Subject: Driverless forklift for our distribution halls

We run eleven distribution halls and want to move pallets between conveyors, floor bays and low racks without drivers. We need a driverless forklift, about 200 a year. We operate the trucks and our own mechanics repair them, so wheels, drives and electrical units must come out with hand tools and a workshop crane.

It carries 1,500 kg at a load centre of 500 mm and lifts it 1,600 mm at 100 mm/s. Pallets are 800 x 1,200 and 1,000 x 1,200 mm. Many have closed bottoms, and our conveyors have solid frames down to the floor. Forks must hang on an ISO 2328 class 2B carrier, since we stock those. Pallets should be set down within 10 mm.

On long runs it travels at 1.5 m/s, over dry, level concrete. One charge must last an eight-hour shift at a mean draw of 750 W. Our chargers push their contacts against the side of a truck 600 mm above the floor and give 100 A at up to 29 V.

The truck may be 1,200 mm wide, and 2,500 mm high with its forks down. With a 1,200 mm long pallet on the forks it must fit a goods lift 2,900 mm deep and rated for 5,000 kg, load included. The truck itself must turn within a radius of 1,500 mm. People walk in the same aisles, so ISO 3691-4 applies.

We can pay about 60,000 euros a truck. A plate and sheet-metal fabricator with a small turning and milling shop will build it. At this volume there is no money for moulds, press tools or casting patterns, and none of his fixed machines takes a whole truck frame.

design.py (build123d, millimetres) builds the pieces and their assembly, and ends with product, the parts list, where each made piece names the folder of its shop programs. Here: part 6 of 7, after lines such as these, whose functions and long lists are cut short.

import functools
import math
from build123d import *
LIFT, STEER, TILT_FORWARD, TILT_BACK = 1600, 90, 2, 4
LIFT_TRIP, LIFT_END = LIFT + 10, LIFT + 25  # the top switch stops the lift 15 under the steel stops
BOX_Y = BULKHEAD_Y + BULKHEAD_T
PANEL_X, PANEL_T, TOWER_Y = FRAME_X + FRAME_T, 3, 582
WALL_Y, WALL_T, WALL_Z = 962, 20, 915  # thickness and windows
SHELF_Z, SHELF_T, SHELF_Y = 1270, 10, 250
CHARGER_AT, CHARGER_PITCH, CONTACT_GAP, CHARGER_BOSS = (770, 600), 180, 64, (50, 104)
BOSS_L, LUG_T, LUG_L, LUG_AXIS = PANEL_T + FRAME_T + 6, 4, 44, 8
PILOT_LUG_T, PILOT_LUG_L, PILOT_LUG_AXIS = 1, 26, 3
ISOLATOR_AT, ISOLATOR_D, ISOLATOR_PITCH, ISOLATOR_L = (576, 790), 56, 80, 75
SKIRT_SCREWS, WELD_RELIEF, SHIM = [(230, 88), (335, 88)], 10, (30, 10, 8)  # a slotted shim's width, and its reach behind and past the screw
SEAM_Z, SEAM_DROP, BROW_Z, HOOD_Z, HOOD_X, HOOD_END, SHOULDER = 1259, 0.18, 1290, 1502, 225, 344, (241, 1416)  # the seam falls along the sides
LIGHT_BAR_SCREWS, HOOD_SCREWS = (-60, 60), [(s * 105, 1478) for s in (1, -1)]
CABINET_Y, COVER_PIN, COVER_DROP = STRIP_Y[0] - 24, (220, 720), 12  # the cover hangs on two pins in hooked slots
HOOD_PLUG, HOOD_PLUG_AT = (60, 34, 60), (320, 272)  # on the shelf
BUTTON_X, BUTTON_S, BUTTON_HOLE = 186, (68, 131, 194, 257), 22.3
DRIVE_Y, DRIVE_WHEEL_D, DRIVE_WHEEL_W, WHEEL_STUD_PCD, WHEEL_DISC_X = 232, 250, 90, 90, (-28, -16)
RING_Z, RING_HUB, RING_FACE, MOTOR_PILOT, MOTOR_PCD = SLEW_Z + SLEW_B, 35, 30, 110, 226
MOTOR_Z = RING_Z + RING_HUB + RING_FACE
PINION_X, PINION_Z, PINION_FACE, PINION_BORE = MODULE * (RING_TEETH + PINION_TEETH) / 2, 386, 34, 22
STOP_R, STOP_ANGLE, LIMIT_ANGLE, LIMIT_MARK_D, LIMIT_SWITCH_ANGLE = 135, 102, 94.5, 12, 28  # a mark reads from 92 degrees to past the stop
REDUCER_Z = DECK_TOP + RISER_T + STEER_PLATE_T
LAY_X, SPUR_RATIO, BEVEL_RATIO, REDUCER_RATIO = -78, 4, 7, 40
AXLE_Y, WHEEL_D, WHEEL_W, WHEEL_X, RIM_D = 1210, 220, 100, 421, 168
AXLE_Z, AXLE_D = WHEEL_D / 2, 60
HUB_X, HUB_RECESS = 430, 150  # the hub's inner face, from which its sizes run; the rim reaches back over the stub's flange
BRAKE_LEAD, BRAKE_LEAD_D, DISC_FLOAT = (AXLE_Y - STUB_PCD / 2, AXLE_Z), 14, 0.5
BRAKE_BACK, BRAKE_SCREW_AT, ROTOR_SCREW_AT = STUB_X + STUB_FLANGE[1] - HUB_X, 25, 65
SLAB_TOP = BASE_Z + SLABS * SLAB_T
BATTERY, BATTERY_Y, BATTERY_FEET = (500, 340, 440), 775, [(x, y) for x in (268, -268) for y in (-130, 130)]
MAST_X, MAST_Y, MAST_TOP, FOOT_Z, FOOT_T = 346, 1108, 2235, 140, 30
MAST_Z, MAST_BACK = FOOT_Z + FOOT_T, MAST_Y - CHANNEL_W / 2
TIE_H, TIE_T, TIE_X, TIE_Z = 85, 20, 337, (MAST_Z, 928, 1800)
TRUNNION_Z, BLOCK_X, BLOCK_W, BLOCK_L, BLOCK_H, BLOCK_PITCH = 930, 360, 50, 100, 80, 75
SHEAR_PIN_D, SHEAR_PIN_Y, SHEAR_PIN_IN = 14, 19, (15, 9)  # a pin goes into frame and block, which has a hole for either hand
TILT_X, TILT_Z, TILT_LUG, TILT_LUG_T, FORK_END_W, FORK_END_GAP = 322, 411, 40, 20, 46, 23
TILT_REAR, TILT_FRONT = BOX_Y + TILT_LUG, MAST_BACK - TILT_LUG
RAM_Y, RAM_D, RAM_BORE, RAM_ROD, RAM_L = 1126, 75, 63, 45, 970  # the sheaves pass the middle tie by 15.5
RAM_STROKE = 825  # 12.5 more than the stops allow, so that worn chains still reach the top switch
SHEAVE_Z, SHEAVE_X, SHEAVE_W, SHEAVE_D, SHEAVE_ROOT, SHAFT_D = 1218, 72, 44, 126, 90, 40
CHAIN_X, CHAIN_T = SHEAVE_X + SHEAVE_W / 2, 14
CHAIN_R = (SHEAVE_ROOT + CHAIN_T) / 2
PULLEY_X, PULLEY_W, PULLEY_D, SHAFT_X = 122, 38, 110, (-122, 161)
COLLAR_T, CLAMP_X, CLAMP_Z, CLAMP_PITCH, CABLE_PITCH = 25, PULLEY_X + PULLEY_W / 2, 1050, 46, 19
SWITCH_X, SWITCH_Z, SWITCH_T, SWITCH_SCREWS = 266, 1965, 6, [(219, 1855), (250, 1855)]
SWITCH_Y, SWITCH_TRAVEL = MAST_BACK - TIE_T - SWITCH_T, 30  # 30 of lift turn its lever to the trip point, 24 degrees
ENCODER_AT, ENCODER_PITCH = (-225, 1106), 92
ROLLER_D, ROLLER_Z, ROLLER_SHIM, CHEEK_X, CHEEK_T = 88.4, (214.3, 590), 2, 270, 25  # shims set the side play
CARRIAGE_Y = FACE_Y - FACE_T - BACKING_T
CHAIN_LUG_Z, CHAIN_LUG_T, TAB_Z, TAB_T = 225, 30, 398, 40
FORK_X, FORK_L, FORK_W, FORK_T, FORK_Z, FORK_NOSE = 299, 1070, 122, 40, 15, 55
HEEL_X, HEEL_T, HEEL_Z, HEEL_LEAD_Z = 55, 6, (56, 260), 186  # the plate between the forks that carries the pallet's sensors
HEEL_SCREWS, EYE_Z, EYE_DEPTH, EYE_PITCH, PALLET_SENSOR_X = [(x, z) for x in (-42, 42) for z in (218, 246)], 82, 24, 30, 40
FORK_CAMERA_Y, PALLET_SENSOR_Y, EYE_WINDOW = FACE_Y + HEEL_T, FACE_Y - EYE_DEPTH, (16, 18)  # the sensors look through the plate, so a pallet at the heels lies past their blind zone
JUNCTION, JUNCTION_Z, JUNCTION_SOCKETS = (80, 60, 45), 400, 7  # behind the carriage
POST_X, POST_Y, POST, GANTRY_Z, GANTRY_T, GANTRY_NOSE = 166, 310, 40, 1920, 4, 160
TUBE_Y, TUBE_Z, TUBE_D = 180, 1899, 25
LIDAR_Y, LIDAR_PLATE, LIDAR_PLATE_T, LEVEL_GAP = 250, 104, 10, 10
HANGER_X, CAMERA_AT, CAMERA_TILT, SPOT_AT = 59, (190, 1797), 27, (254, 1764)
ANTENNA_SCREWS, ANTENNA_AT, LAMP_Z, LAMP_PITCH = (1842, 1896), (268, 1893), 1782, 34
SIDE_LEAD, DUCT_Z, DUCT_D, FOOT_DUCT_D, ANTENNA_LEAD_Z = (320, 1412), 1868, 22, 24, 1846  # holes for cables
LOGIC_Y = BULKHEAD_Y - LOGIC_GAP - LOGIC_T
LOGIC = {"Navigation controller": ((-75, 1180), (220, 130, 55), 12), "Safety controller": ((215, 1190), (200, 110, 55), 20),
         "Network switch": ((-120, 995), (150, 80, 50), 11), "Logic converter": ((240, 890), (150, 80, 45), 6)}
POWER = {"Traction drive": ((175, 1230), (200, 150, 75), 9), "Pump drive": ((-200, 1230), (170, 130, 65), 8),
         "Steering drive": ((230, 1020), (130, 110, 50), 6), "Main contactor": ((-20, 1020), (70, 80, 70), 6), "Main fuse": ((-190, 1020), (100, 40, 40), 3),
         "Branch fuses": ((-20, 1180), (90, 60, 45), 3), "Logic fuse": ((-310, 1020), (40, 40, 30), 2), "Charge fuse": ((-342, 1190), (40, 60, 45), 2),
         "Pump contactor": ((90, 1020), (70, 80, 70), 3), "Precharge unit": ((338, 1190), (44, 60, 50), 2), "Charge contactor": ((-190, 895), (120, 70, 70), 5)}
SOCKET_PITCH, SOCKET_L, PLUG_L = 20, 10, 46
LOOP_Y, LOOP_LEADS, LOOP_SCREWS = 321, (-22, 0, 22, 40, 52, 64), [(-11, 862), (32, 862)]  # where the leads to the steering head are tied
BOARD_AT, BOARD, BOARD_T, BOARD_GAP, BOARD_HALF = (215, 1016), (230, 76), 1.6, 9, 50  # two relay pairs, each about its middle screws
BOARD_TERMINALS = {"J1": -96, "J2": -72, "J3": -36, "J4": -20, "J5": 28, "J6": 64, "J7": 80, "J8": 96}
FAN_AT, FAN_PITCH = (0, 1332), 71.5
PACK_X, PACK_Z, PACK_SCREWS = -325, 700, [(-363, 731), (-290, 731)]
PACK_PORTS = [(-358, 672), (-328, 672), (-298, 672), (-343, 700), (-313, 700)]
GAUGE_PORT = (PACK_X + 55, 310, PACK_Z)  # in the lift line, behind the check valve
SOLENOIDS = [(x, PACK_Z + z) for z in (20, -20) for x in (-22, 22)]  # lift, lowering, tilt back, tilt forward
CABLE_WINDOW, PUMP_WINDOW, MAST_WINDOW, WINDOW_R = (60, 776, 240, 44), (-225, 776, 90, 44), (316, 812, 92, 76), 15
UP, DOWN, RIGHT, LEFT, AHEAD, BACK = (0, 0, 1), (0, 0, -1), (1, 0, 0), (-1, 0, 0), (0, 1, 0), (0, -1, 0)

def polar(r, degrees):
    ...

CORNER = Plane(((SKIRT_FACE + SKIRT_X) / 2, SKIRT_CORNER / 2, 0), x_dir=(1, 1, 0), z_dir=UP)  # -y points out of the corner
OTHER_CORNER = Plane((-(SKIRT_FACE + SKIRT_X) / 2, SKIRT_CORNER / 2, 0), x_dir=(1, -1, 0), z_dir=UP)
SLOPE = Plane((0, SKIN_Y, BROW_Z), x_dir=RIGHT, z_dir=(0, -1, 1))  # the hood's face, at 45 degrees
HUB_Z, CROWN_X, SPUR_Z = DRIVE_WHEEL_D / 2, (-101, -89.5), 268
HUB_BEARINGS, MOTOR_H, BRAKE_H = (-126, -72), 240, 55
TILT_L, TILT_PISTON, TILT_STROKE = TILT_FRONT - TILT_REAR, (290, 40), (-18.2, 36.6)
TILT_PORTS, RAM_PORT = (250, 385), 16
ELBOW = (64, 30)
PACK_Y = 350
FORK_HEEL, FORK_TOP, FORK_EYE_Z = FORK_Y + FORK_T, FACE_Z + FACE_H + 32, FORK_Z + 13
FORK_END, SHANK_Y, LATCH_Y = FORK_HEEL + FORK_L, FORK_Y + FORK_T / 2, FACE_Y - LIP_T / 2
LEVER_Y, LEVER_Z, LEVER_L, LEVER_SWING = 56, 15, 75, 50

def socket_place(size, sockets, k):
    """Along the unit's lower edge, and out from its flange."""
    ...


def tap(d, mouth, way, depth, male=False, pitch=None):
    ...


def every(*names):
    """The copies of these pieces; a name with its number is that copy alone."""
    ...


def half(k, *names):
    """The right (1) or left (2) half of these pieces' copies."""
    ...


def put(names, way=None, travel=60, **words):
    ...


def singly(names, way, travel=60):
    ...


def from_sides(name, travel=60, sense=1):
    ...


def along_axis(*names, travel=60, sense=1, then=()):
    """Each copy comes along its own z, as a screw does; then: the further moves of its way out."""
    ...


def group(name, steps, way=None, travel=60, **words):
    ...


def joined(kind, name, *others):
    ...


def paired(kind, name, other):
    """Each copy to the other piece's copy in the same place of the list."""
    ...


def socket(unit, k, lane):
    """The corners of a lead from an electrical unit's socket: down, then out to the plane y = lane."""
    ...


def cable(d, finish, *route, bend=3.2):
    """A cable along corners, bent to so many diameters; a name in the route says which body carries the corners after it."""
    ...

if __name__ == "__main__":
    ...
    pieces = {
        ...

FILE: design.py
        "Brake release button": {"bought": "lit push button 22 mm, momentary, 1 NO, 24 V", "material": "PC", "finish": "#f2f2f2 plastic", "grams": 3},
        "Confirm button": {"bought": "lit push button 22 mm, momentary, 1 NO, 24 V", "material": "PC", "finish": "#1795e0 plastic", "grams": 3},
        "Emergency stop body": {"bought": "emergency stop button with yellow collar and drum head, 22 mm, latching, two NC contacts", "material": "PA6", "finish": "#f5c400 plastic", "grams": 45, "threads": [tap(22, (0, 0, 0), DOWN, 16, True, 1.5)]},
        "Emergency stop button": {"bought": "emergency stop button with yellow collar and drum head, 22 mm, latching, two NC contacts", "material": "PA6", "finish": "#e01f26 plastic", "grams": 14},
        "Mode selector": {"bought": "selector switch 22 mm, 2 positions, 1 NO + 1 NC", "material": "PA6", "finish": "black plastic", "grams": 42, "threads": [tap(22, (0, 0, 0), DOWN, 16, True, 1.5)]},
        "Service socket": {"bought": "panel socket 22 mm for pendant and service lead", "material": "PA6", "finish": "black plastic", "grams": 30, "threads": [tap(22, (0, 0, 0), DOWN, 16, True, 1.5)]},
        "Panel nut": {"bought": "panel nut M22 x 1.5", "material": "PA6", "finish": "grey plastic", "grams": 3, "threads": [tap(22, (0, 0, 0), UP, 5, pitch=1.5)]},
        "Status light bar": {"bought": "LED status bar 172 mm, 24 V 3 W", "material": "aluminium", "finish": "black plastic", "grams": 70, "threads": [tap(4, (x, 0, 0), UP, 7) for x in LIGHT_BAR_SCREWS]},
        "Light bar screw, thread lock": {"bought": "ISO7380 M4x8"},
    }

    TILT_AXIS = [0, MAST_Y, TRUNNION_Z]
    bodies = {
        "chassis": every("Floor plate"),
        "steering head": every("Slewing bearing inner ring", "Gearbox housing", "Gearbox taper roller bearing", "Ring gear", "Ring gear screw", "Steering stop screw, thread lock-1",
                               "Traction motor stator", "Traction brake", "Traction encoder", "Motor screw"),
        "drive wheel": every("Gearbox hub", "Drive wheel rim", "Drive tyre", "Wheel nut"),
        "layshaft": every("Gearbox layshaft"),
        "traction rotor": every("Gearbox input pinion", "Traction motor rotor"),
        "pinion": every("Steering reducer carrier", "Steering pinion", "Pinion washer", "Pinion screw, thread lock"),
        "steering rotor": every("Steering motor rotor"),
        "mast": every("Mast upright", "Mast foot", "Foot tie", "Lower tie", "Middle tie", "Top tube", "Corner plate", "Trunnion", "Ram collar", "Tilt lug-3", "Tilt lug-4", "Lift stop screw, thread lock",
                      "Lift cylinder barrel", "Hose-burst valve", "Collar screw, thread lock", "Cable clamp", "Clamp sleeve", "Clamp bush", "Clamp washer", "Clamp screw", "Switch bracket", "Switch bracket screw, thread lock", "Top limit switch",
                      "Switch screw", "Switch nut", "Height encoder", "Encoder screw, thread lock", "Tilt encoder", "Tilt encoder screw, thread lock", "Trunnion shim", "Trunnion bearing inner ring", "Tilt bearing outer ring-2",
                      "Tilt bearing outer ring-4") + half(1, "Chain anchor", "Anchor nut", "Anchor jam nut", "Anchor split pin", "Cable gland"),
        "ram": every("Lift cylinder rod", "Crosshead", "Chain guard", "Crosshead screw, thread lock", "Sheave shaft", "Sheave spacer", "Sheave bearing inner ring", "Pulley spacer", "Shaft keeper",
                     "Keeper screw, thread lock", "Crosshead plug screw, thread lock"),
        "cable pulley": every("Cable pulley"),
        "switch lever": every("Top switch lever"),
        "carriage": every("Carriage cheek", "Carriage back", "Carriage face", "Carriage post", "Chain lug", "Carriage tab", "Roller shim", "Mast roller stud", "Roller nut, thread lock", "Fork", "Fork latch",
                          "Fork tip sensor", "Fork stop screw, thread lock", "Backrest hoop", "Backrest rail", "Backrest slat", "Backrest screw, thread lock", "Heel plate", "Heel plate screw, thread lock",
                          "Heel grommet", "Pallet sensor", "Fork camera", "Pallet sensor screw, thread lock", "Carriage junction box",
                          "Junction box screw, thread lock") + half(2, "Chain anchor", "Anchor nut", "Anchor jam nut", "Anchor split pin", "Cable gland"),
    }

    def pin_set(k):
        return [f"Tilt pin-{k}", f"Tilt bearing inner ring-{k}", f"Pin keeper-{k}", f"Pin keeper screw, thread lock-{2 * k - 1}", f"Pin keeper screw, thread lock-{2 * k}"]

    def joint(name, on, moves, place, axis, span=None, kind="hinge"):
        return {"name": name, "type": kind, "on": on, "moves": moves, "at": list(place), "axis": list(axis), **({"range": list(span)} if span else {})}

    joints = [
        joint("steering", "chassis", "steering head", (0, DRIVE_Y, RING_Z), UP, (-STEER, STEER)),
        joint("traction", "steering head", "drive wheel", (0, DRIVE_Y, HUB_Z), LEFT),
        joint("layshaft", "steering head", "layshaft", (LAY_X, DRIVE_Y, SPUR_Z), UP),
        joint("traction rotor", "steering head", "traction rotor", (0, DRIVE_Y, MOTOR_Z), UP),
        joint("pinion", "chassis", "pinion", (PINION_X, DRIVE_Y, REDUCER_Z), UP),
        joint("steering rotor", "chassis", "steering rotor", (PINION_X, DRIVE_Y, REDUCER_Z + 95), UP),
        joint("tilt", "chassis", "mast", TILT_AXIS, RIGHT, (-TILT_FORWARD, TILT_BACK)),
        joint("lift", "mast", "carriage", (0, MAST_Y, ROLLER_Z[0]), UP, (0, LIFT_END), "slide"),
        joint("ram", "mast", "ram", (0, RAM_Y, SHEAVE_Z), UP, (0, RAM_STROKE), "slide"),
        joint("cable pulley", "ram", "cable pulley", (PULLEY_X, RAM_Y, SHEAVE_Z), RIGHT),
        joint("switch lever", "mast", "switch lever", (SWITCH_X, SWITCH_Y - LEVER_Z, SWITCH_Z + LEVER_Y), RIGHT, (0, LEVER_SWING)),
    ]
    loops = []
    for k, s, side in ((1, 1, "right"), (2, -1, "left")):
        bodies |= {f"{side} wheel": half(k, "Wheel hub", "Load tyre", "Wheel bearing outer ring", "Wheel seal", "Wheel brake rotor", "Rotor screw, thread lock", "Wheel cap", "Wheel cap screw, thread lock"),
                   f"{side} sheave": half(k, "Chain sheave", "Sheave bearing outer ring"),
                   f"{side} tilt barrel": [f"Tilt cylinder barrel-{k}", *pin_set(2 * k - 1)],
                   f"{side} tilt rod": [f"Tilt cylinder rod-{k}", *pin_set(2 * k)]}
        joints += [joint(f"{side} wheel", "chassis", f"{side} wheel", (s * (WHEEL_X + WHEEL_W / 2), AXLE_Y, AXLE_Z), LEFT),
                   joint(f"{side} sheave", "ram", f"{side} sheave", (s * CHAIN_X, RAM_Y, SHEAVE_Z), RIGHT),
                   joint(f"{side} tilt barrel", "chassis", f"{side} tilt barrel", (s * TILT_X, TILT_REAR, TILT_Z), RIGHT, (-2, 2)),
                   joint(f"{side} tilt rod", f"{side} tilt barrel", f"{side} tilt rod", (s * TILT_X, TILT_FRONT, TILT_Z), AHEAD, TILT_STROKE, "slide")]
        loops += [{"between": [f"{side} tilt rod", "mast"], "at": [s * TILT_X, TILT_FRONT, TILT_Z], "axis": RIGHT}]
        for copy, z, height in zip(half(k, "Mast roller"), ROLLER_Z, ("lower", "upper")):
            bodies[f"{side} {height} roller"] = [copy]
            joints += [joint(f"{side} {height} roller", "carriage", f"{side} {height} roller", (s * (MAST_X - 34), MAST_Y, z), RIGHT)]

    joins = [
        *joined("weld", "Floor plate", "Bulkhead", "Cabinet side", "Frame side", "Front wall", "Bay wall", "Leg"), *joined("weld", "Groove wall", "Skirt"),
        *joined("weld", "Skirt", "Groove roof", "Scanner shelf", "Camera plate"), *paired("weld", "Groove roof", "Groove wall"),
        *joined("weld", "Bulkhead", "Cabinet side", "Frame side", "Bay wall", "Shelf", "Tilt lug-1", "Tilt lug-2"),
        *joined("weld", "Front wall", "Frame side"), *joined("weld", "Shelf", "Cabinet side"), *joined("weld", "Axle beam", "Axle boss"),
        *paired("weld", "Recess plate", "Cabinet side"), *paired("weld", "Leg", "Frame side"), *paired("weld", "Axle boss", "Frame side"), *paired("weld", "Wheel guard", "Leg"),
        *joined("weld", "Mast upright", "Mast foot", "Foot tie", "Lower tie", "Middle tie"), *joined("weld", "Foot tie", "Mast foot"), *joined("weld", "Ram collar", "Lower tie"),
        *paired("weld", "Corner plate", "Mast upright"), *paired("weld", "Trunnion", "Mast upright"), *joined("weld", "Top tube", "Corner plate"),
        ["Tilt lug-3", "Mast upright-1", "weld"], ["Tilt lug-4", "Mast upright-2", "weld"], *joined("weld", "Crosshead", "Chain guard"),
        *joined("weld", "Carriage back", "Carriage face", "Carriage cheek", "Carriage post", "Chain lug"), *paired("weld", "Carriage tab", "Carriage cheek"),
        *joined("weld", "Backrest hoop", "Backrest rail", "Backrest slat"), *joined("weld", "Backrest rail", "Backrest slat"),
        *paired("weld", "Gantry post", "Gantry foot"), *joined("weld", "Gantry head", "Gantry post", "Gantry tube", "Camera hanger"),
        *paired("glue", "Load tyre", "Wheel hub"),
        *joined("press", "Power pack manifold", "Power pack motor", "Power pack tank"),  # on spigots, and held by their seller's own screws
        *paired("press", "Wheel bearing outer ring", "Wheel hub"), *paired("press", "Sheave bearing outer ring", "Chain sheave"),
        *paired("press", "Wheel seal", "Wheel hub"), *paired("press", "Trunnion bearing outer ring", "Trunnion block"), *joined("press", "Riser dowel", "Deck"),
        *[[f"Tilt bearing outer ring-{k}", f"Tilt lug-{lug}", "press"] for k, lug in ((1, 1), (2, 3), (3, 2), (4, 4))],
        *joined("press", "Logic plate", "Board standoff", "Logic plate nut"), *paired("press", "Shear pin", "Frame side"),
        *joined("press", "Speaker nut", "Speaker bracket"), *joined("press", "Sensor arm nut", "Tower cover"),
        *paired("weld", "Strip stud", "Side strip"), *joined("weld", "Cover pin", "Front cover"), *joined("weld", "Front cover", "Cover bracket", "Cover stiffener"),
        *joined("weld", "Hood pin", "Hood"), *joined("weld", "Hood tab", "Hood"), *joined("weld", "Console stud", "Console plate"),
        *joined("glue", "Screen seal", "Screen glass", "Touchscreen"), *paired("glue", "Side lamp lens", "Side lamp"),
    ]

    def bearings(rings, k, way):
        return put([f"{rings} outer ring-{k}", f"{rings} inner ring-{k}"], way)

    chassis = [
        *put("Floor plate"), *put("Bulkhead", UP), *put("Tilt lug-1", AHEAD), *put("Tilt lug-2", AHEAD), *singly("Bay wall", BACK, 400), *from_sides("Frame side", 100), *put("Front wall", UP, 1400),
        *group("axle", [*put("Axle beam"), *from_sides("Axle boss")], (0, *polar(1, -35)), 200), *from_sides("Leg"), *singly("Wheel guard", (0, 1, 1), 250), *from_sides("Cabinet side"),
        *singly("Recess plate", BACK, 200), *put("Shelf", BACK, 250), *along_axis("Brake lead grommet", travel=40),
        *bearings("Tilt bearing", 1, LEFT), *bearings("Tilt bearing", 3, RIGHT), *along_axis("Stub axle", travel=130), *along_axis("Stub screw, thread lock"),
    ]
    load_wheels = [step for k, s in ((1, 1), (2, -1)) for step in [
        *put(half(k, "Wheel brake stator", "Wheel brake rotor"), (s, 0, 0), 100), *along_axis(*half(k, "Brake screw, thread lock")),
        *group(f"load wheel {k}", [*put(f"Wheel hub-{k}"), *put(f"Load tyre-{k}", (-s, 0, 0), 100), *bearings("Wheel bearing", 2 * k - 1, (-s, 0, 0)), *put(f"Wheel seal-{k}", (-s, 0, 0)),
                                   *put(f"Wheel spacer-{k}", (s, 0, 0), 80), *bearings("Wheel bearing", 2 * k, (s, 0, 0))], (s, 0, 0), 120)]]
    skirt = [
        *put("Skirt"), *put("Groove wall", DOWN, 120), *put("Groove roof", DOWN, 120), *put("Camera plate", AHEAD), *put("Scanner shelf-1", -CORNER.y_dir), *put("Scanner shelf-2", -OTHER_CORNER.y_dir),
        *along_axis("Scanner grommet", travel=30), *along_axis("Scanner aiming screw", travel=30), *put("Floor camera", BACK), *along_axis("Floor camera screw"),
    ]
    steering_servo = [
        *put("Steering plate"), *put(["Steering reducer", "Steering reducer carrier", "Steering motor stator", "Steering motor rotor"], UP, 100), *along_axis("Reducer screw"),
        *put("Steering pinion", DOWN), *along_axis("Pinion washer", "Pinion screw, thread lock", "Steering limit switch"),
    ]
    drive_module = [
        *put("Deck"), *put(["Slewing bearing outer ring", "Slewing bearing inner ring"], DOWN), *along_axis("Slewing bearing screw", "Steering stop screw, thread lock-2", "Steering stop screw, thread lock-3"),
        *group("wheel gearbox", [*put(["Gearbox housing", "Gearbox input pinion", "Gearbox layshaft", "Gearbox hub", "Gearbox taper roller bearing"]),
                                 *put(["Drive wheel rim", "Drive tyre"], RIGHT, 160), *along_axis("Wheel nut")], DOWN, 120),
        *group("ring gear", [*put("Ring gear"), *along_axis("Steering stop screw, thread lock-1")], UP, 80), *along_axis("Ring gear screw", travel=130),
        *put(["Traction motor stator", "Traction motor rotor", "Traction brake", "Traction encoder"], UP, 80), *along_axis("Motor screw"),
        *put("Steering riser", RIGHT, 140), *group("steering servo", steering_servo, UP, 100), *along_axis("Riser screw", "Riser dowel", travel=100),
    ]
    carriage = [
        *put("Carriage back"), *put("Carriage face", AHEAD), *from_sides("Carriage post"), *put("Chain lug", BACK), *put("Carriage cheek", BACK), *put("Carriage tab", BACK),
        *along_axis("Roller shim"), *[step for k, s in ((1, 1), (2, 1), (3, -1), (4, -1)) for step in put([f"Mast roller stud-{k}", f"Mast roller-{k}"], (s, 0, 0))], *along_axis("Roller nut, thread lock", travel=30),
        *along_axis("Carriage junction box", "Junction box screw, thread lock"),
    ]
    crosshead = [
        *put("Crosshead"), *from_sides("Chain guard"), *put("Sheave shaft", RIGHT, 200), *along_axis("Crosshead screw, thread lock-2", "Crosshead plug screw, thread lock"), *from_sides("Sheave spacer", 140),
        *[step for k, s in ((1, 1), (2, -1)) for step in group(f"sheave {k}", [*put(f"Chain sheave-{k}"), *bearings("Sheave bearing", 2 * k - 1, (-s, 0, 0)),
                                                                              *bearings("Sheave bearing", 2 * k, (s, 0, 0))], (s, 0, 0), 110)],
        *from_sides("Pulley spacer"), *along_axis("Cable pulley", "Shaft keeper", "Keeper screw, thread lock"),
    ]

    def anchor(k, nuts):
        return [*group(f"anchor {k}", [*put(f"Chain anchor-{k}"), *put(f"Anchor nut-{nuts}", DOWN, 90)], UP, 90), *put(f"Anchor nut-{nuts + 2}", DOWN, 45),
                *put(f"Anchor jam nut-{k}", DOWN, 30), *along_axis(f"Anchor split pin-{k}", travel=30)]

    mast = [
        *put("Mast foot"), *put("Mast upright", UP), *put("Foot tie", BACK), *put("Lower tie", BACK), *put("Middle tie", BACK), *put("Ram collar", BACK, 160),
        *put("Tilt lug-3", BACK), *put("Tilt lug-4", BACK), *from_sides("Trunnion"), *from_sides("Corner plate"), *put("Top tube", BACK),
        *bearings("Tilt bearing", 2, RIGHT), *bearings("Tilt bearing", 4, LEFT),
        *put("Height encoder", UP), *put("Tilt encoder", AHEAD), *along_axis("Encoder screw, thread lock", "Tilt encoder screw, thread lock", travel=20),
        *put(["Lift cylinder barrel", "Lift cylinder rod"], path=[[0, 0, 800], [0, 150, 0]]), *along_axis("Collar screw, thread lock", "Hose-burst valve", travel=30), *anchor(1, 1), *anchor(2, 2),
        *group("carriage", [*carriage, *anchor(3, 5), *anchor(4, 6)], UP, 2100), *along_axis("Lift stop screw, thread lock"),
        *group("crosshead", crosshead, path=[[0, 0, 50], [0, 200, 0]]), *along_axis("Crosshead screw, thread lock-1"),
        *put("Clamp sleeve", UP), *put("Cable clamp", BACK), *along_axis("Clamp bush", "Clamp washer", "Clamp screw", travel=95), *along_axis("Cable gland", travel=20),
        *along_axis("Switch bracket", "Switch bracket screw, thread lock"), *put(["Top limit switch", "Top switch lever"], BACK, 90), *along_axis("Switch screw"), *along_axis("Switch nut", travel=12),
        *along_axis("Trunnion shim"),
        *[step for k, s in ((1, 1), (2, -1)) for step in group(f"trunnion bearing {k}", [*put(f"Trunnion block-{k}"), *bearings("Trunnion bearing", k, (-s, 0, 0))], (s, 0, 0))],
    ]
    gantry = [
        *put("Gantry head"), *put("Gantry tube", BACK), *put("Camera hanger", DOWN), *from_sides("Gantry post"), *put("Gantry foot", DOWN),
    ]
    gantry_fittings = [
        *along_axis("Post grommet", "Antenna grommet", "Shelf grommet", travel=30), *along_axis("Lidar gland", travel=180), *put("Lidar base", UP), *put("Levelling sleeve", UP),
        *group("lidar", [*put("Levelling plate"), *put(["Navigation lidar", "Lidar ring", "Lidar window"], UP), *along_axis("Lidar screw")], UP),
        *along_axis("Levelling screw", travel=150), *put(["Obstacle camera", "Obstacle camera window"], BACK, 120), *put("Warning spot lamp", DOWN, 100),
        *along_axis("Hanger screw, thread lock", travel=15), *put("Pallet rack camera", BACK), *along_axis("Rack camera screw, thread lock"), *from_sides("Antenna plate"),
        *put(half(1, "Side lamp", "Side lamp lens"), RIGHT), *put(half(2, "Side lamp", "Side lamp lens"), LEFT), *along_axis("Gantry fitting screw, thread lock", travel=10),
        *along_axis("Antenna"), *along_axis("Antenna nut", travel=12),
    ]
    logic = [*put("Logic plate"), *along_axis("Logic plate nut"), *along_axis("Board standoff", sense=-1), *along_axis(*LOGIC, "Logic unit screw, thread lock", "Stop relay board", "Board screw"),
             *along_axis("Loop anchor sleeve", "Loop anchor", "Loop anchor screw", travel=95)]
    console = [
        *put("Console plate"), *along_axis("Console stud"), *put(["Touchscreen", "Screen seal", "Screen glass"], SLOPE.z_dir), *along_axis("Screen screw, nylon patch"),
        *[step for k, name in enumerate(("Start", "Reset", "Halt", "Power", "Brake release", "Confirm")) for step in put([f"Button body-{k + 1}", f"{name} button"], SLOPE.z_dir)],
        *put(["Emergency stop body-1", "Emergency stop button-1"], SLOPE.z_dir), *along_axis("Mode selector", *every("Panel nut")[:8]),
    ]
    order = [
        *chassis, *along_axis("Cable window edging", "Pump window edging", "Mast window edging", travel=30), *load_wheels, *along_axis("Axle tab washer", "Axle lock nut", "Rotor screw, thread lock", "Wheel cap", "Wheel cap screw, thread lock"),
        *put(["Bumper edge", "Bumper rail"], BACK, 420), *put(half(1, "Side bumper edge", "Side bumper rail"), RIGHT), *put(half(2, "Side bumper edge", "Side bumper rail"), LEFT),
        *along_axis("Bumper screw, thread lock", travel=15),
        *put(["Cabinet counterweight", "Tall cabinet counterweight"], path=[[0, -20, 0], [0, 0, 20], [0, -480, 0]]),
        *along_axis(*half(2, "Counterweight washer", "Counterweight bolt"), travel=120, then=[[0, 0, 1300]]),
        *[step for copy in every("Counterweight slab") for step in put(copy, path=[[0, 0, 900], [0, 800, 0]])],
        *along_axis("Tie bolt", travel=300), *put("Back counterweight", UP, 1200), *along_axis(*half(1, "Counterweight washer", "Counterweight bolt"), "Deck shim"),
        *group("drive module", drive_module, path=[[0, -20, 0], [0, 0, 420], [0, -480, 0]]), *along_axis("Deck screw", travel=450, then=[[0, -450, 0]]),
        *along_axis("Service socket", *every("Panel nut")[10:], travel=45),
        *put(["Power pack manifold", "Power pack tank", "Power pack motor"], path=[[0, -34, 0], [0, 0, 90], [0, -400, 0]]), *along_axis("Power pack screw", "Load pressure sensor"),
        *put("Logic plate sleeve", BACK), *group("logic plate", logic, BACK, 420), *along_axis("Logic plate screw"),
        *along_axis(*POWER, "Drive screw, thread lock", travel=120), *along_axis("Fan", "Fan guard", "Fan screw"),
        *put(half(1, "Tilt cylinder barrel", "Tilt cylinder rod"), AHEAD, 800), *put(half(2, "Tilt cylinder barrel", "Tilt cylinder rod"), AHEAD, 800),
        *along_axis("Shear pin"), *group("mast", mast, path=[[0, 0, SHEAR_PIN_IN[1] + 2], [0, 60, 0], [0, 0, 900], [0, 400, 0]]),
        *along_axis("Trunnion screw, thread lock", travel=100),
        *[step for k, s in ((1, 1), (2, 1), (3, -1), (4, -1)) for step in group(f"tilt pin {k}", [*put(f"Tilt pin-{k}"), *put(f"Pin keeper-{k}", (0, 1 if k % 2 else -1, 0), 30)], (s, 0, 0), 130)],
        *along_axis("Pin keeper screw, thread lock", travel=90),
        *[step for k, s in ((1, 1), (2, -1)) for step in put(f"Fork-{k}", path=[[-s * FORK_X, 0, 0], [0, 0, 17], [0, 100, 0]])],
        *along_axis("Fork latch", "Fork tip sensor", "Fork stop screw, thread lock"),
        *group("heel plate", [*put("Heel plate"), *put("Pallet sensor", BACK), *along_axis("Heel grommet", "Fork camera", "Pallet sensor screw, thread lock")], AHEAD), *along_axis("Heel plate screw, thread lock"),
        *group("backrest", [*put("Backrest hoop"), *put("Backrest rail", AHEAD), *put("Backrest slat", AHEAD)], UP, 400), *along_axis("Backrest screw, thread lock"),
        *group("gantry", gantry, UP, 150), *along_axis("Gantry screw"), *gantry_fittings,
        *group("speakers", [*put("Speaker bracket"), *along_axis("Speaker nut", "Speaker", "Speaker screw, thread lock", travel=30)], BACK, 100), *along_axis("Speaker bracket screw, thread lock", "Hood plug", "Hood plug screw, thread lock"),
        *[step for k, s in ((1, 1), (2, -1)) for step in group(f"side strip {k}", [*put(f"Side strip-{k}"), *put(half(k, "Strip stud"), (-s, 0, 0)),
          *put([f"Emergency stop body-{k + 1}", f"Emergency stop button-{k + 1}"], (s, 0, 0)), *along_axis(f"Panel nut-{8 + k}")], (s, 0, 0))], *along_axis("Strip nut", travel=12),
        *group("tower cover", [*put("Tower cover"), *along_axis("Sensor arm nut", "Sensor gland", "Gland nut")], path=[[0, 150, 0], [0, 0, 700]]), *put("Side panel", RIGHT, 120), *put("Charger panel", LEFT, 120),
        *along_axis("Panel screw, thread lock"), *put(["Charging block", "Charging contact", "Pilot contact"], LEFT, 80), *along_axis("Charging block screw"),
        *along_axis("Charging lug", "Pilot lug", "Charging stud nut", travel=20),
        *along_axis("Battery isolator", "Isolator screw, thread lock", travel=90), *put("Battery", UP, 700), *along_axis("Battery screw, thread lock"), *put("Lid", UP, 30), *along_axis("Lid screw, thread lock"),
        *group("skirt", skirt, path=[[0, 0, 5], [0, -480, 0]]), *along_axis("Skirt screw, thread lock"),
        *[step for k, s in ((1, 1), (2, -1)) for step in put(half(k, "Skirt shim"), path=[[0, 0, -SHIM[1] - SHIM[2] - 2], [s * 80, 0, 0]])],
        *[step for k, face in ((1, CORNER), (2, OTHER_CORNER)) for step in put(half(k, "Safety scanner", "Scanner window"), -face.y_dir, 100)], *along_axis("Scanner screw, thread lock", travel=35),
        *put("Scanner hood-1", -CORNER.y_dir, 120), *put("Scanner hood-2", -OTHER_CORNER.y_dir, 120), *along_axis("Scanner hood screw, thread lock", travel=15),
        *group("front cover", [*put("Front cover"), *along_axis("Cover pin"), *put("Cover bracket", AHEAD), *put("Cover stiffener", AHEAD)], path=[[0, 0, COVER_DROP], [0, -250, 0]]),
        *along_axis("Cover screw, thread lock", travel=50, then=[[0, 0, 400]]), *put("Cover shim", UP, 400),
        *group("hood", [*put("Hood"), *put("Hood tab", AHEAD), *along_axis("Hood pin"), *group("console", console, SLOPE.z_dir), *along_axis("Console nut", "Status light bar", "Light bar screw, thread lock", travel=15)], path=[[0, -18, 18 * SEAM_DROP], [0, -30, 30], [0, -320, 60]]),
        *along_axis("Hood screw, thread lock"), *put("Sensor arm", AHEAD, 30), *along_axis("Sensor arm screw, thread lock"), *put("Shoulder sensor", BACK), *along_axis("Shoulder sensor screw"),
    ]

    # Rails
    #   B+     25.6 V, 300 A   battery, main fuse, 50 mm2; the isolator opens B-
    #   CHARGE 29 V, 100 A     charging contacts, 50 mm2, both through the charge contactor, which is open unless it is fed; then + through the charge fuse (125 A) to B+
    #   DRIVE  25.6 V, 300 A   main contactor, closed once the precharge unit has filled the drives: traction drive (140 A, 350 A for seconds); branch fuses to the
    #                          pump drive (200 A) and the steering drive (60 A)
    #   LOGIC  24 V, 12.5 A    logic fuse (20 A) on B+, isolated converter: navigation and safety controllers, network switch, stop relay board, fan
    #   SAFE   24 V, 1.3 A     stop relay board, K1 and K2 in series: main contactor's coil (J3), valve outputs (J4)
    #   BRAKE  24 V, 3.8 A     stop relay board, K3 and K4 in series: motor brake (J6), load wheel brakes (J7, J8); the release button lifts them while SAFE is off
    # Loads and inputs
    #   traction motor and its encoder: traction drive, in the loop over the steering axis; all three brakes close when parked and in a stop
    #   steering motor, its encoder: steering drive
    #   pump motor, through the pump contactor; lowering valve, both tilt solenoids: pump drive; without SAFE none of them opens
    #   lift valve: safety controller. It lies behind the tilt valve; fed, it sends the pump's oil to the ram, and unfed to the tank
    #   drives' CANopen with their control supply, safe torque off, battery manager: navigation and safety controllers, through the bulkhead's window
    #   three emergency stops, reset, brake release, selector, pendant sockets, scanners, safety edges, steering limit switch: safety controller, which switches J2 and J5
    #   all three contactors' auxiliary contacts, the precharge unit, the pump contactor's coil: safety controller; a welded contact bars the next start
    #   pilot contact, charge contactor's coil: safety controller. It feeds the coil only while the truck stands braked, no stop is pressed, and the charger's
    #     coded signal (12 V, 10 mA) is there between the pilot and the negative bar; the truck itself puts nothing on the pilot.
    #     The signal returns by a lead of its own to the contactor's terminal on the negative bar's side, so it is read while the contactor is open
    #   top limit switch, load pressure sensor (over 1,300 kg, or 1,650 for a pallet proven shorter than 1,200), pallet sensors (load not at the heels): safety controller, which drops the lift valve alone, so tilting and lowering stay
    #   second channels of the traction, steering and height encoders: safety controller, which picks the scanners' fields and holds 1.5 m/s cabinet first,
    #     and 0.3 m/s forks first (ISO 3691-4) or with the forks above 500; it gives the navigation controller fields, mode and pendant over Ethernet
    #   power button: the battery's manager, which it wakes; it and all else on the hood go through the hood plug
    #   height and tilt encoders: navigation controller, through the front wall's right window
    #   fork tip sensors, pallet sensors: carriage junction box, one lead over the cable pulley, safety controller; fork camera: the other lead, network switch
    #   lidar, cameras, touchscreen, service sockets: network switch, with their supply in the same lead; gantry leads run in the posts
    #   other buttons, lamps, speakers, antennas, shoulder sensors: navigation controller        fan: converter
    RED, DARK, ORANGE, GREY, GREEN = "red rubber", "black rubber", "orange rubber", "grey rubber", "green rubber"
    NAVIGATION, SAFETY, SWITCH, CONVERTER = LOGIC
    TRACTION, PUMP, STEERING, CONTACTOR, FUSE, BRANCH, LOGIC_FUSE, CHARGE_FUSE, PUMP_CONTACTOR, PRECHARGE, CHARGE_CONTACTOR = POWER
    FRONT, REAR = 325, 552  # the planes in which the harnesses run, before and behind the bulkhead
    LOW, HIGH = CABLE_WINDOW[1] - 10, CABLE_WINDOW[1] + 10

    def back(route):
        return route[::-1]

    def battery(x, z):
        return [(x, BATTERY_Y - 130, SLAB_TOP + BATTERY[2] + 30), (x, BATTERY_Y - 130, z)]

    def terminal(name, lane):
        x, y, z = BOARD_AT[0] + BOARD_TERMINALS[name], LOGIC_Y - BOARD_GAP - BOARD_T - 5, BOARD_AT[1] - BOARD[1] / 2
        return [(x, y, z), (x, y, z - 22), (x, lane, z - 22)]

    def through_bulkhead(x, z, start, end):
        return [(x, start, z), (x, end, z)]

    def steering_loop(x, d, y, end, to_x=None, start=REAR):
        tied, to_x = LOOP_Y - d / 2 - 0.5, x if to_x is None else to_x
        return [*through_bulkhead(x, HIGH, start, tied), (x, tied, 940), "steering head", (to_x, y, 940), (to_x, y, end)]

    def up_the_post(s, dx, dy, z):
        return [(s * POST_X + dx, POST_Y + dy, SHELF_Z - 50), (s * POST_X + dx, POST_Y + dy, z)]

    def to_the_mast(unit, k, window_x, x, z):
        return [*socket(unit, k, FRONT - 28), *through_bulkhead(window_x, HIGH, FRONT - 28, REAR + 33), (x, REAR + 33, z), (x, WALL_Y + 15, z), "mast"]

    def over_the_sheave(x):
        return ["ram", *[(x, RAM_Y + y, SHEAVE_Z + z) for y, z in (polar(CHAIN_R / math.cos(math.radians(15)), a) for a in range(165, 0, -30))]]

    def to_junction(k, z):
        x, out = socket_place(JUNCTION, JUNCTION_SOCKETS, k)
        return [(x, CARRIAGE_Y - out, z), (x, CARRIAGE_Y - out, JUNCTION_Z - JUNCTION[1] / 2 - SOCKET_L)]

    def from_console(x, s, depth):
        return [SLOPE.from_local_coords((x, s, -depth)), SLOPE.from_local_coords((x, s, -depth - 24))]

    def from_hood_plug(dx):
        x, y, z = HOOD_PLUG_AT[0] + dx, HOOD_PLUG_AT[1] + HOOD_PLUG[1] / 2, SHELF_Z + SHELF_T + 24
        return [(x, y, z), (x, FRONT, z), (x, FRONT, 1200)]

    to_hood_plug = [(270, 232, 1388), (*HOOD_PLUG_AT, 1388), (*HOOD_PLUG_AT, SHELF_Z + SHELF_T + HOOD_PLUG[2])]
    to_safety, to_navigation = back(socket(SAFETY, 5, 290)), back(socket(NAVIGATION, 7, 290))
    ISOLATOR_X, LUG_X, PILOT_X = (inset - PANEL_X - PANEL_T for inset in (ISOLATOR_L, BOSS_L + LUG_AXIS, BOSS_L + PILOT_LUG_AXIS))
    to_battery = [(-60, 285, 1000), *through_bulkhead(100, LOW, 285, REAR + 20), (100, REAR + 20, 820), *back(battery(100, 820))]
    cables = [
        *[cable(CHAIN_T, "blackened steel", "mast", (x, RAM_Y - CHAIN_R, TIE_Z[1] + 106), *over_the_sheave(x),
                "carriage", (x, RAM_Y + CHAIN_R, CHAIN_LUG_Z + 131), bend=CHAIN_R / CHAIN_T) for x in (CHAIN_X, -CHAIN_X)],
        cable(15, DARK, *[(PACK_PORTS[2][0], y, PACK_PORTS[2][1]) for y in (BOX_Y + 12, 560)], (PACK_PORTS[2][0], 880, MAST_WINDOW[1]),
              "mast", *[(x, 1030, MAST_WINDOW[1]) for x in (PACK_PORTS[2][0], -RAM_D / 2 - ELBOW[0])], *[(-RAM_D / 2 - ELBOW[0], RAM_Y, z) for z in (500, MAST_Z + RAM_PORT + ELBOW[1])], bend=4),
        *[cable(12, DARK, (x, BOX_Y + 12, z), (x, TILT_REAR + y, z), (-TILT_X, TILT_REAR + y, 560), "left tilt barrel", (-TILT_X, TILT_REAR + y, TILT_Z + 40), bend=4.2)
          for (x, z), y in zip(PACK_PORTS[:2], TILT_PORTS)],

        *[cable(12, DARK, (x, BOX_Y + 12, z), (x, 501, z), (x, 501, top), (TILT_X, 501, top), (TILT_X, TILT_REAR + y, top), "right tilt barrel", (TILT_X, TILT_REAR + y, TILT_Z + 40), bend=4.2)
          for (x, z), y, top in zip(PACK_PORTS[3:], back(TILT_PORTS), (845, 825))],
        cable(1, "steel", "mast", (*ENCODER_AT, MAST_Z + 99), "carriage", (*ENCODER_AT, TAB_Z + 4)),
        # Power
        cable(13, RED, *battery(10, 840), (10, REAR + 10, 840), *back(socket(FUSE, 1, REAR + 10)), bend=3),
        cable(13, DARK, *battery(60, 830), *[(x, ISOLATOR_AT[0] + 14, ISOLATOR_AT[1]) for x in (-230, ISOLATOR_X)], bend=3),
        cable(13, DARK, *[(x, ISOLATOR_AT[0] - 14, ISOLATOR_AT[1]) for x in (ISOLATOR_X, socket(TRACTION, 1, REAR)[0][0])], *back(socket(TRACTION, 1, ISOLATOR_AT[0] - 14)), bend=3),
        cable(13, RED, *socket(FUSE, 2, REAR), *back(socket(CONTACTOR, 0, REAR)), bend=3),
        cable(13, RED, *socket(CONTACTOR, 2, REAR + 2), *back(socket(TRACTION, 0, REAR + 2)), bend=3),
        cable(11, RED, *socket(CONTACTOR, 1, REAR - 12), *back(socket(BRANCH, 1, REAR - 12)), bend=3),
        cable(11, RED, *socket(BRANCH, 0, REAR - 12), *back(socket(PUMP, 4, REAR - 12)), bend=3),
        cable(11, DARK, *socket(TRACTION, 1, REAR), *back(socket(PUMP, 6, REAR)), bend=3),
        cable(8, RED, *socket(BRANCH, 2, REAR - 24), *back(socket(STEERING, 0, REAR - 24))),
        cable(8, DARK, *socket(TRACTION, 1, REAR - 24), *back(socket(STEERING, 1, REAR - 24))),
        *[cable(13, finish, *[(x, y, CHARGER_AT[1] + s * CONTACT_GAP / 2) for x, y in ((LUG_X, CHARGER_AT[0] + LUG_L), (LUG_X, turn))], (LUG_X, turn, top), (LUG_X, REAR + 60, top),
                *back(socket(CHARGE_CONTACTOR, k, REAR + 60)), bend=3) for finish, s, turn, top, k in ((RED, 1, 860, 850, 0), (DARK, -1, 880, 868, 2))],
        cable(13, RED, *socket(CHARGE_CONTACTOR, 1, REAR), *back(socket(CHARGE_FUSE, 0, REAR)), bend=3),
        cable(13, DARK, *socket(CHARGE_CONTACTOR, 3, REAR + 15), *back(socket(TRACTION, 1, REAR + 15)), bend=3),
        cable(13, RED, *socket(CHARGE_FUSE, 1, REAR), *back(socket(FUSE, 1, REAR)), bend=3),
        cable(6, RED, *socket(PRECHARGE, 0, REAR - 12), *back(socket(CONTACTOR, 5, REAR - 12))),
        cable(6, RED, *socket(FUSE, 0, REAR - 24), *back(socket(LOGIC_FUSE, 1, REAR - 24))),
        cable(6, RED, *socket(LOGIC_FUSE, 0, REAR), *through_bulkhead(-205, LOW, REAR, FRONT), *back(socket(CONVERTER, 5, FRONT))),
        cable(6, DARK, *socket(PUMP, 6, REAR - 24), *through_bulkhead(-192, LOW, REAR - 24, FRONT - 10), *back(socket(CONVERTER, 5, FRONT - 10))),
        # Motors, brake, valves and their encoders
        *[cable(10, ORANGE, *socket(TRACTION, 2 + k, REAR), *steering_loop(x, 10, DRIVE_Y - 75, MOTOR_Z + MOTOR_H + 24)) for k, x in enumerate(LOOP_LEADS[:3])],
        cable(6, GREEN, *socket(TRACTION, 5, REAR), *steering_loop(LOOP_LEADS[3], 6, DRIVE_Y, MOTOR_Z + MOTOR_H + BRAKE_H + 42, 0)),
        cable(5, GREY, *terminal("J6", FRONT - 30), *steering_loop(LOOP_LEADS[4], 5, DRIVE_Y, MOTOR_Z + MOTOR_H + BRAKE_H, start=LOOP_Y - 50)),
        cable(6, GREEN, *socket(SAFETY, 13, FRONT - 30), *steering_loop(LOOP_LEADS[5], 6, DRIVE_Y, MOTOR_Z + MOTOR_H + BRAKE_H + 42, 0, LOOP_Y - 50)),
        cable(5, GREEN, *socket(SAFETY, 14, FRONT - 40), *[(PINION_X, DRIVE_Y - 14, z) for z in (900, REDUCER_Z + 258)]),
        *[cable(5, GREY, *terminal(name, FRONT), *through_bulkhead(x, LOW, FRONT, REAR + 33), (s * 280, 600, 783), (s * 337, 780, 783), (s * 337, 1005, 783), (s * 374, 1005, 730), (s * 374, 1005, 300),
                (s * 352, 1030, BRAKE_LEAD[1]), *[(s * x, *BRAKE_LEAD) for x in (352, HUB_X + BRAKE_BACK)]) for name, x, s in (("J7", 83, 1), ("J8", 76, -1))],
        *[cable(d, finish, *socket(STEERING, k, REAR), *through_bulkhead(x, z, REAR, 330), (PINION_X, DRIVE_Y + dy, z), (PINION_X, DRIVE_Y + dy, REDUCER_Z + 258))
          for d, finish, k, x, z, dy in ((9, ORANGE, 2, 166, LOW, 14), (6, GREEN, 3, 168, HIGH, -14))],
        cable(11, RED, *socket(PUMP, 0, REAR + 12), *back(socket(PUMP_CONTACTOR, 0, REAR + 12)), bend=3),
        *[cable(11, finish, *socket(unit, 1, REAR), *through_bulkhead(x, HIGH, REAR, PACK_Y), (x, PACK_Y, top), (PACK_X + dx, PACK_Y, top), (PACK_X + dx, PACK_Y, PACK_Z + 265), bend=3)
          for finish, unit, x, dx, top in ((RED, PUMP_CONTACTOR, -255, -22, 1050), (DARK, PUMP, -235, 22, 1020))],
        *[cable(4, GREY, *socket(PUMP, 2, REAR), *through_bulkhead(-222, LOW, REAR, 205), (PACK_X + dx, 205, z), (PACK_X + dx, 231, z)) for dx, z in SOLENOIDS[1:]],
        cable(4, GREY, *socket(SAFETY, 18, 205), *[(PACK_X + SOLENOIDS[0][0], y, z) for y, z in ((205, 800), (205, SOLENOIDS[0][1]), (231, SOLENOIDS[0][1]))]),
        *[cable(5, GREY, *terminal(name, FRONT), *through_bulkhead(x, LOW, FRONT, REAR), *back(socket(unit, k, REAR)))
          for name, x, unit, k in (("J3", 144, CONTACTOR, 3), ("J4", 156, PUMP, 7))],
        *[cable(5, GREY, *socket(SAFETY, 12, FRONT - 20), *through_bulkhead(x, LOW, FRONT - 20, REAR), *back(socket(unit, k, REAR)))
          for x, unit, k in ((55, CONTACTOR, 4), (62, PUMP_CONTACTOR, 2), (69, PRECHARGE, 1))],
        cable(5, GREY, *socket(SAFETY, 19, FRONT - 20), *through_bulkhead(-30, LOW, FRONT - 20, REAR), *back(socket(CHARGE_CONTACTOR, 4, REAR))),
        cable(3.5, GREY, *socket(SAFETY, 19, FRONT - 26), *through_bulkhead(-37, LOW, FRONT - 26, REAR + 45), (PILOT_X, REAR + 45, LOW), (PILOT_X, REAR + 45, CHARGER_AT[1]),
              (PILOT_X, CHARGER_AT[0] - PILOT_LUG_L, CHARGER_AT[1])),
        cable(3.5, DARK, *socket(SAFETY, 19, FRONT - 26), *through_bulkhead(-37, HIGH, FRONT - 26, REAR + 30), *back(socket(CHARGE_CONTACTOR, 2, REAR + 30))),  # the pilot's return
        cable(4, GREY, *[(x, *GAUGE_PORT[1:]) for x in (GAUGE_PORT[0] + 62, -180)], (-180, GAUGE_PORT[1], 800), *back(socket(SAFETY, 16, GAUGE_PORT[1]))),
        # Logic supply, network, CANopen and safe torque off
        *[cable(5, GREY, *socket(CONVERTER, k, FRONT - 6 * k), *back(socket(unit, 0, FRONT - 6 * k))) for k, unit in enumerate((NAVIGATION, SWITCH, SAFETY))],
        cable(5, GREY, *socket(CONVERTER, 3, FRONT - 25), *back(terminal("J1", FRONT - 25))),
        cable(4, GREY, *socket(CONVERTER, 4, FRONT), *through_bulkhead(-45, LOW, FRONT, REAR + 15), (0, REAR + 15, 1265), (0, BOX_Y + 12, 1265), (0, BOX_Y + 12, FAN_AT[1] - 40)),
        *[cable(6, GREY, *socket(SAFETY, k, FRONT - 10), *back(terminal(name, FRONT - 10))) for k, name in ((1, "J2"), (10, "J5"))],
        *[cable(5, GREEN, *socket(unit, k, FRONT), *back(socket(SWITCH, port, FRONT))) for unit, k, port in ((NAVIGATION, 1, 1), (SAFETY, 11, 9))],
        cable(5, GREEN, *socket(NAVIGATION, 2, FRONT - 20), *through_bulkhead(40, LOW, FRONT - 20, REAR), *back(socket(TRACTION, 6, REAR))),
        cable(5, GREY, *socket(SAFETY, 2, FRONT - 10), *through_bulkhead(135, LOW, FRONT - 10, REAR), *back(socket(TRACTION, 7, REAR))),
        cable(6, GREEN, *socket(TRACTION, 8, REAR - 12), *back(socket(STEERING, 4, REAR - 12))),
        cable(6, GREEN, *socket(STEERING, 5, REAR + 15), *back(socket(PUMP, 3, REAR + 15))),
        cable(5, GREEN, *socket(PUMP, 5, REAR + 20), (115, REAR + 20, 820), *back(battery(115, 820))),
        cable(4, GREY, *socket(SAFETY, 3, DRIVE_Y + 63), *[Vector(0, DRIVE_Y, z) + Vector(*polar(STOP_R, LIMIT_SWITCH_ANGLE)) for z in (800, REDUCER_Z + 18)]),
        # Mast and carriage
        cable(5, DARK, *to_the_mast(NAVIGATION, 3, 104, 298, 790), (298, 1008, 790), (200, 1008, 700), (200, 1008, 300), (200, MAST_BACK + 12, 290), (200, MAST_BACK + 12, MAST_Z + TIE_H / 2 + 25)),
        *[cable(5, DARK, *to_the_mast(unit, k, x, 347, z), (347, 1002, z), (-178, 1012, z - 100), (-178, 1012, 300), (-178, ENCODER_AT[1], 300), (-178, ENCODER_AT[1], MAST_Z + 73))
          for unit, k, x, z in ((NAVIGATION, 3, 112, 792), (SAFETY, 15, 128, 804))],
        cable(5, DARK, *to_the_mast(SAFETY, 4, 120, 350, 825), (350, 1005, 825), (297, 1005, 850), (297, MAST_BACK + 3, 880), (297, MAST_BACK + 3, TIE_Z[2] - 20),
              (SWITCH_X, SWITCH_Y - 15, TIE_Z[2] - 20), (SWITCH_X, SWITCH_Y - 15, SWITCH_Z - 61)),
        *[cable(6, DARK, *to_the_mast(unit, k, 88 + 5 * s, 298, 814 + 7 * s), (298, 1008, 814 + 7 * s), (x, 1008, 814 + 7 * s), (x, MAST_BACK + 12, 860), (x, MAST_BACK + 12, CLAMP_Z + 75),
                *over_the_sheave(x), "carriage", *[(x, RAM_Y + CHAIN_R, CHAIN_LUG_Z + z) for z in (60, -25)], *[(x, to_junction(port, z)[0][1], z) for z in (CHAIN_LUG_Z - 25, 315)], *to_junction(port, 315))
          for s, x, unit, k, port in ((1, CLAMP_X + CABLE_PITCH / 2, SAFETY, 17, 3), (-1, CLAMP_X - CABLE_PITCH / 2, SWITCH, 10, 6))],
        # A tip sensor's lead leaves its fork at the top and hangs slack behind the carriage, so the fork can be set in any notch
        *[cable(4, DARK, "carriage", *[(s * FORK_X, y, FORK_EYE_Z) for y in (FORK_END - FORK_NOSE - 40, SHANK_Y)], (s * FORK_X, SHANK_Y, FORK_TOP + 35), (s * 250, CARRIAGE_Y - 16, FORK_TOP + 35),
                (s * 200, CARRIAGE_Y - 16, 290), *to_junction(port, 290)) for s, port in ((1, 2), (-1, 0))],
        *[cable(4, DARK, "carriage", *[(x, y + EYE_DEPTH / 2, z) for z in (EYE_Z + 32, EYE_Z + 50)], *[(x / 8, y + EYE_DEPTH / 2, z) for z in (HEEL_LEAD_Z - 25, HEEL_LEAD_Z)],
                (x / 8, to_junction(port, 0)[0][1], HEEL_LEAD_Z), *to_junction(port, 300))
          for x, y, port in ((-PALLET_SENSOR_X, PALLET_SENSOR_Y, 4), (0, FORK_CAMERA_Y, 5), (PALLET_SENSOR_X, PALLET_SENSOR_Y, 1))],
        # Gantry
        cable(6, DARK, *socket(SWITCH, 2, FRONT - 30), *up_the_post(1, 2, 5, DUCT_Z + 2), (0, POST_Y + 5, DUCT_Z + 2), (0, LIDAR_Y, DUCT_Z + 2), (0, LIDAR_Y, GANTRY_Z + 2 * LIDAR_PLATE_T + LEVEL_GAP)),
        cable(5, DARK, *socket(SWITCH, 3, FRONT - 30), *up_the_post(1, -2, -4, DUCT_Z - 2), (18, POST_Y - 4, DUCT_Z - 2), (18, 140, DUCT_Z - 4), (18, 140, TUBE_Z - 17)),
        cable(6, DARK, *socket(SWITCH, 4, FRONT - 36), *up_the_post(-1, -2, 5, DUCT_Z + 2), (-18, POST_Y + 5, DUCT_Z + 2), *[(-18, CAMERA_AT[0] + y, CAMERA_AT[1] + z) for y, z in (polar(r, 90 - CAMERA_TILT) for r in (82, 45))]),
        cable(4, DARK, *socket(NAVIGATION, 5, FRONT - 36), *up_the_post(-1, 2, -4, DUCT_Z - 3), *[(0, SPOT_AT[0] + y, SPOT_AT[1] + z) for y, z in (polar(r, 90 - CAMERA_TILT) for r in (113, 26))]),
        *[cable(4, DARK, *socket(NAVIGATION, 4 + 4 * (s > 0), FRONT - 42), *up_the_post(s, 5 * s, 0, LAMP_Z), (s * (POST_X + POST / 2), POST_Y, LAMP_Z)) for s in (1, -1)],
        *[cable(2.8, DARK, *socket(NAVIGATION, 6, FRONT - 48), *up_the_post(s, 0, -8, ANTENNA_LEAD_Z), (s * POST_X, ANTENNA_AT[0] + 8, ANTENNA_LEAD_Z), (s * POST_X, *ANTENNA_AT), (s * (POST_X + 12), *ANTENNA_AT)) for s in (1, -1)],
        # Console and cabinet
        cable(6, GREEN, *from_console(0, 150, 38), *to_hood_plug),
        *[cable(3.5, GREY, *from_console(x, s, 37), *to_hood_plug) for x in (BUTTON_X, -BUTTON_X) for s in BUTTON_S],
        cable(4, GREY, (0, POST_Y, HOOD_Z), (0, POST_Y, 1440), *to_hood_plug),
        *[cable(d, finish, *from_hood_plug(dx), *route) for d, finish, dx, route in ((6, GREEN, -22, back(socket(SWITCH, 5, FRONT - 20))), (6, GREY, -12, to_navigation), (3.5, GREY, 12, to_battery), (6, GREY, 22, to_safety))],
    ]
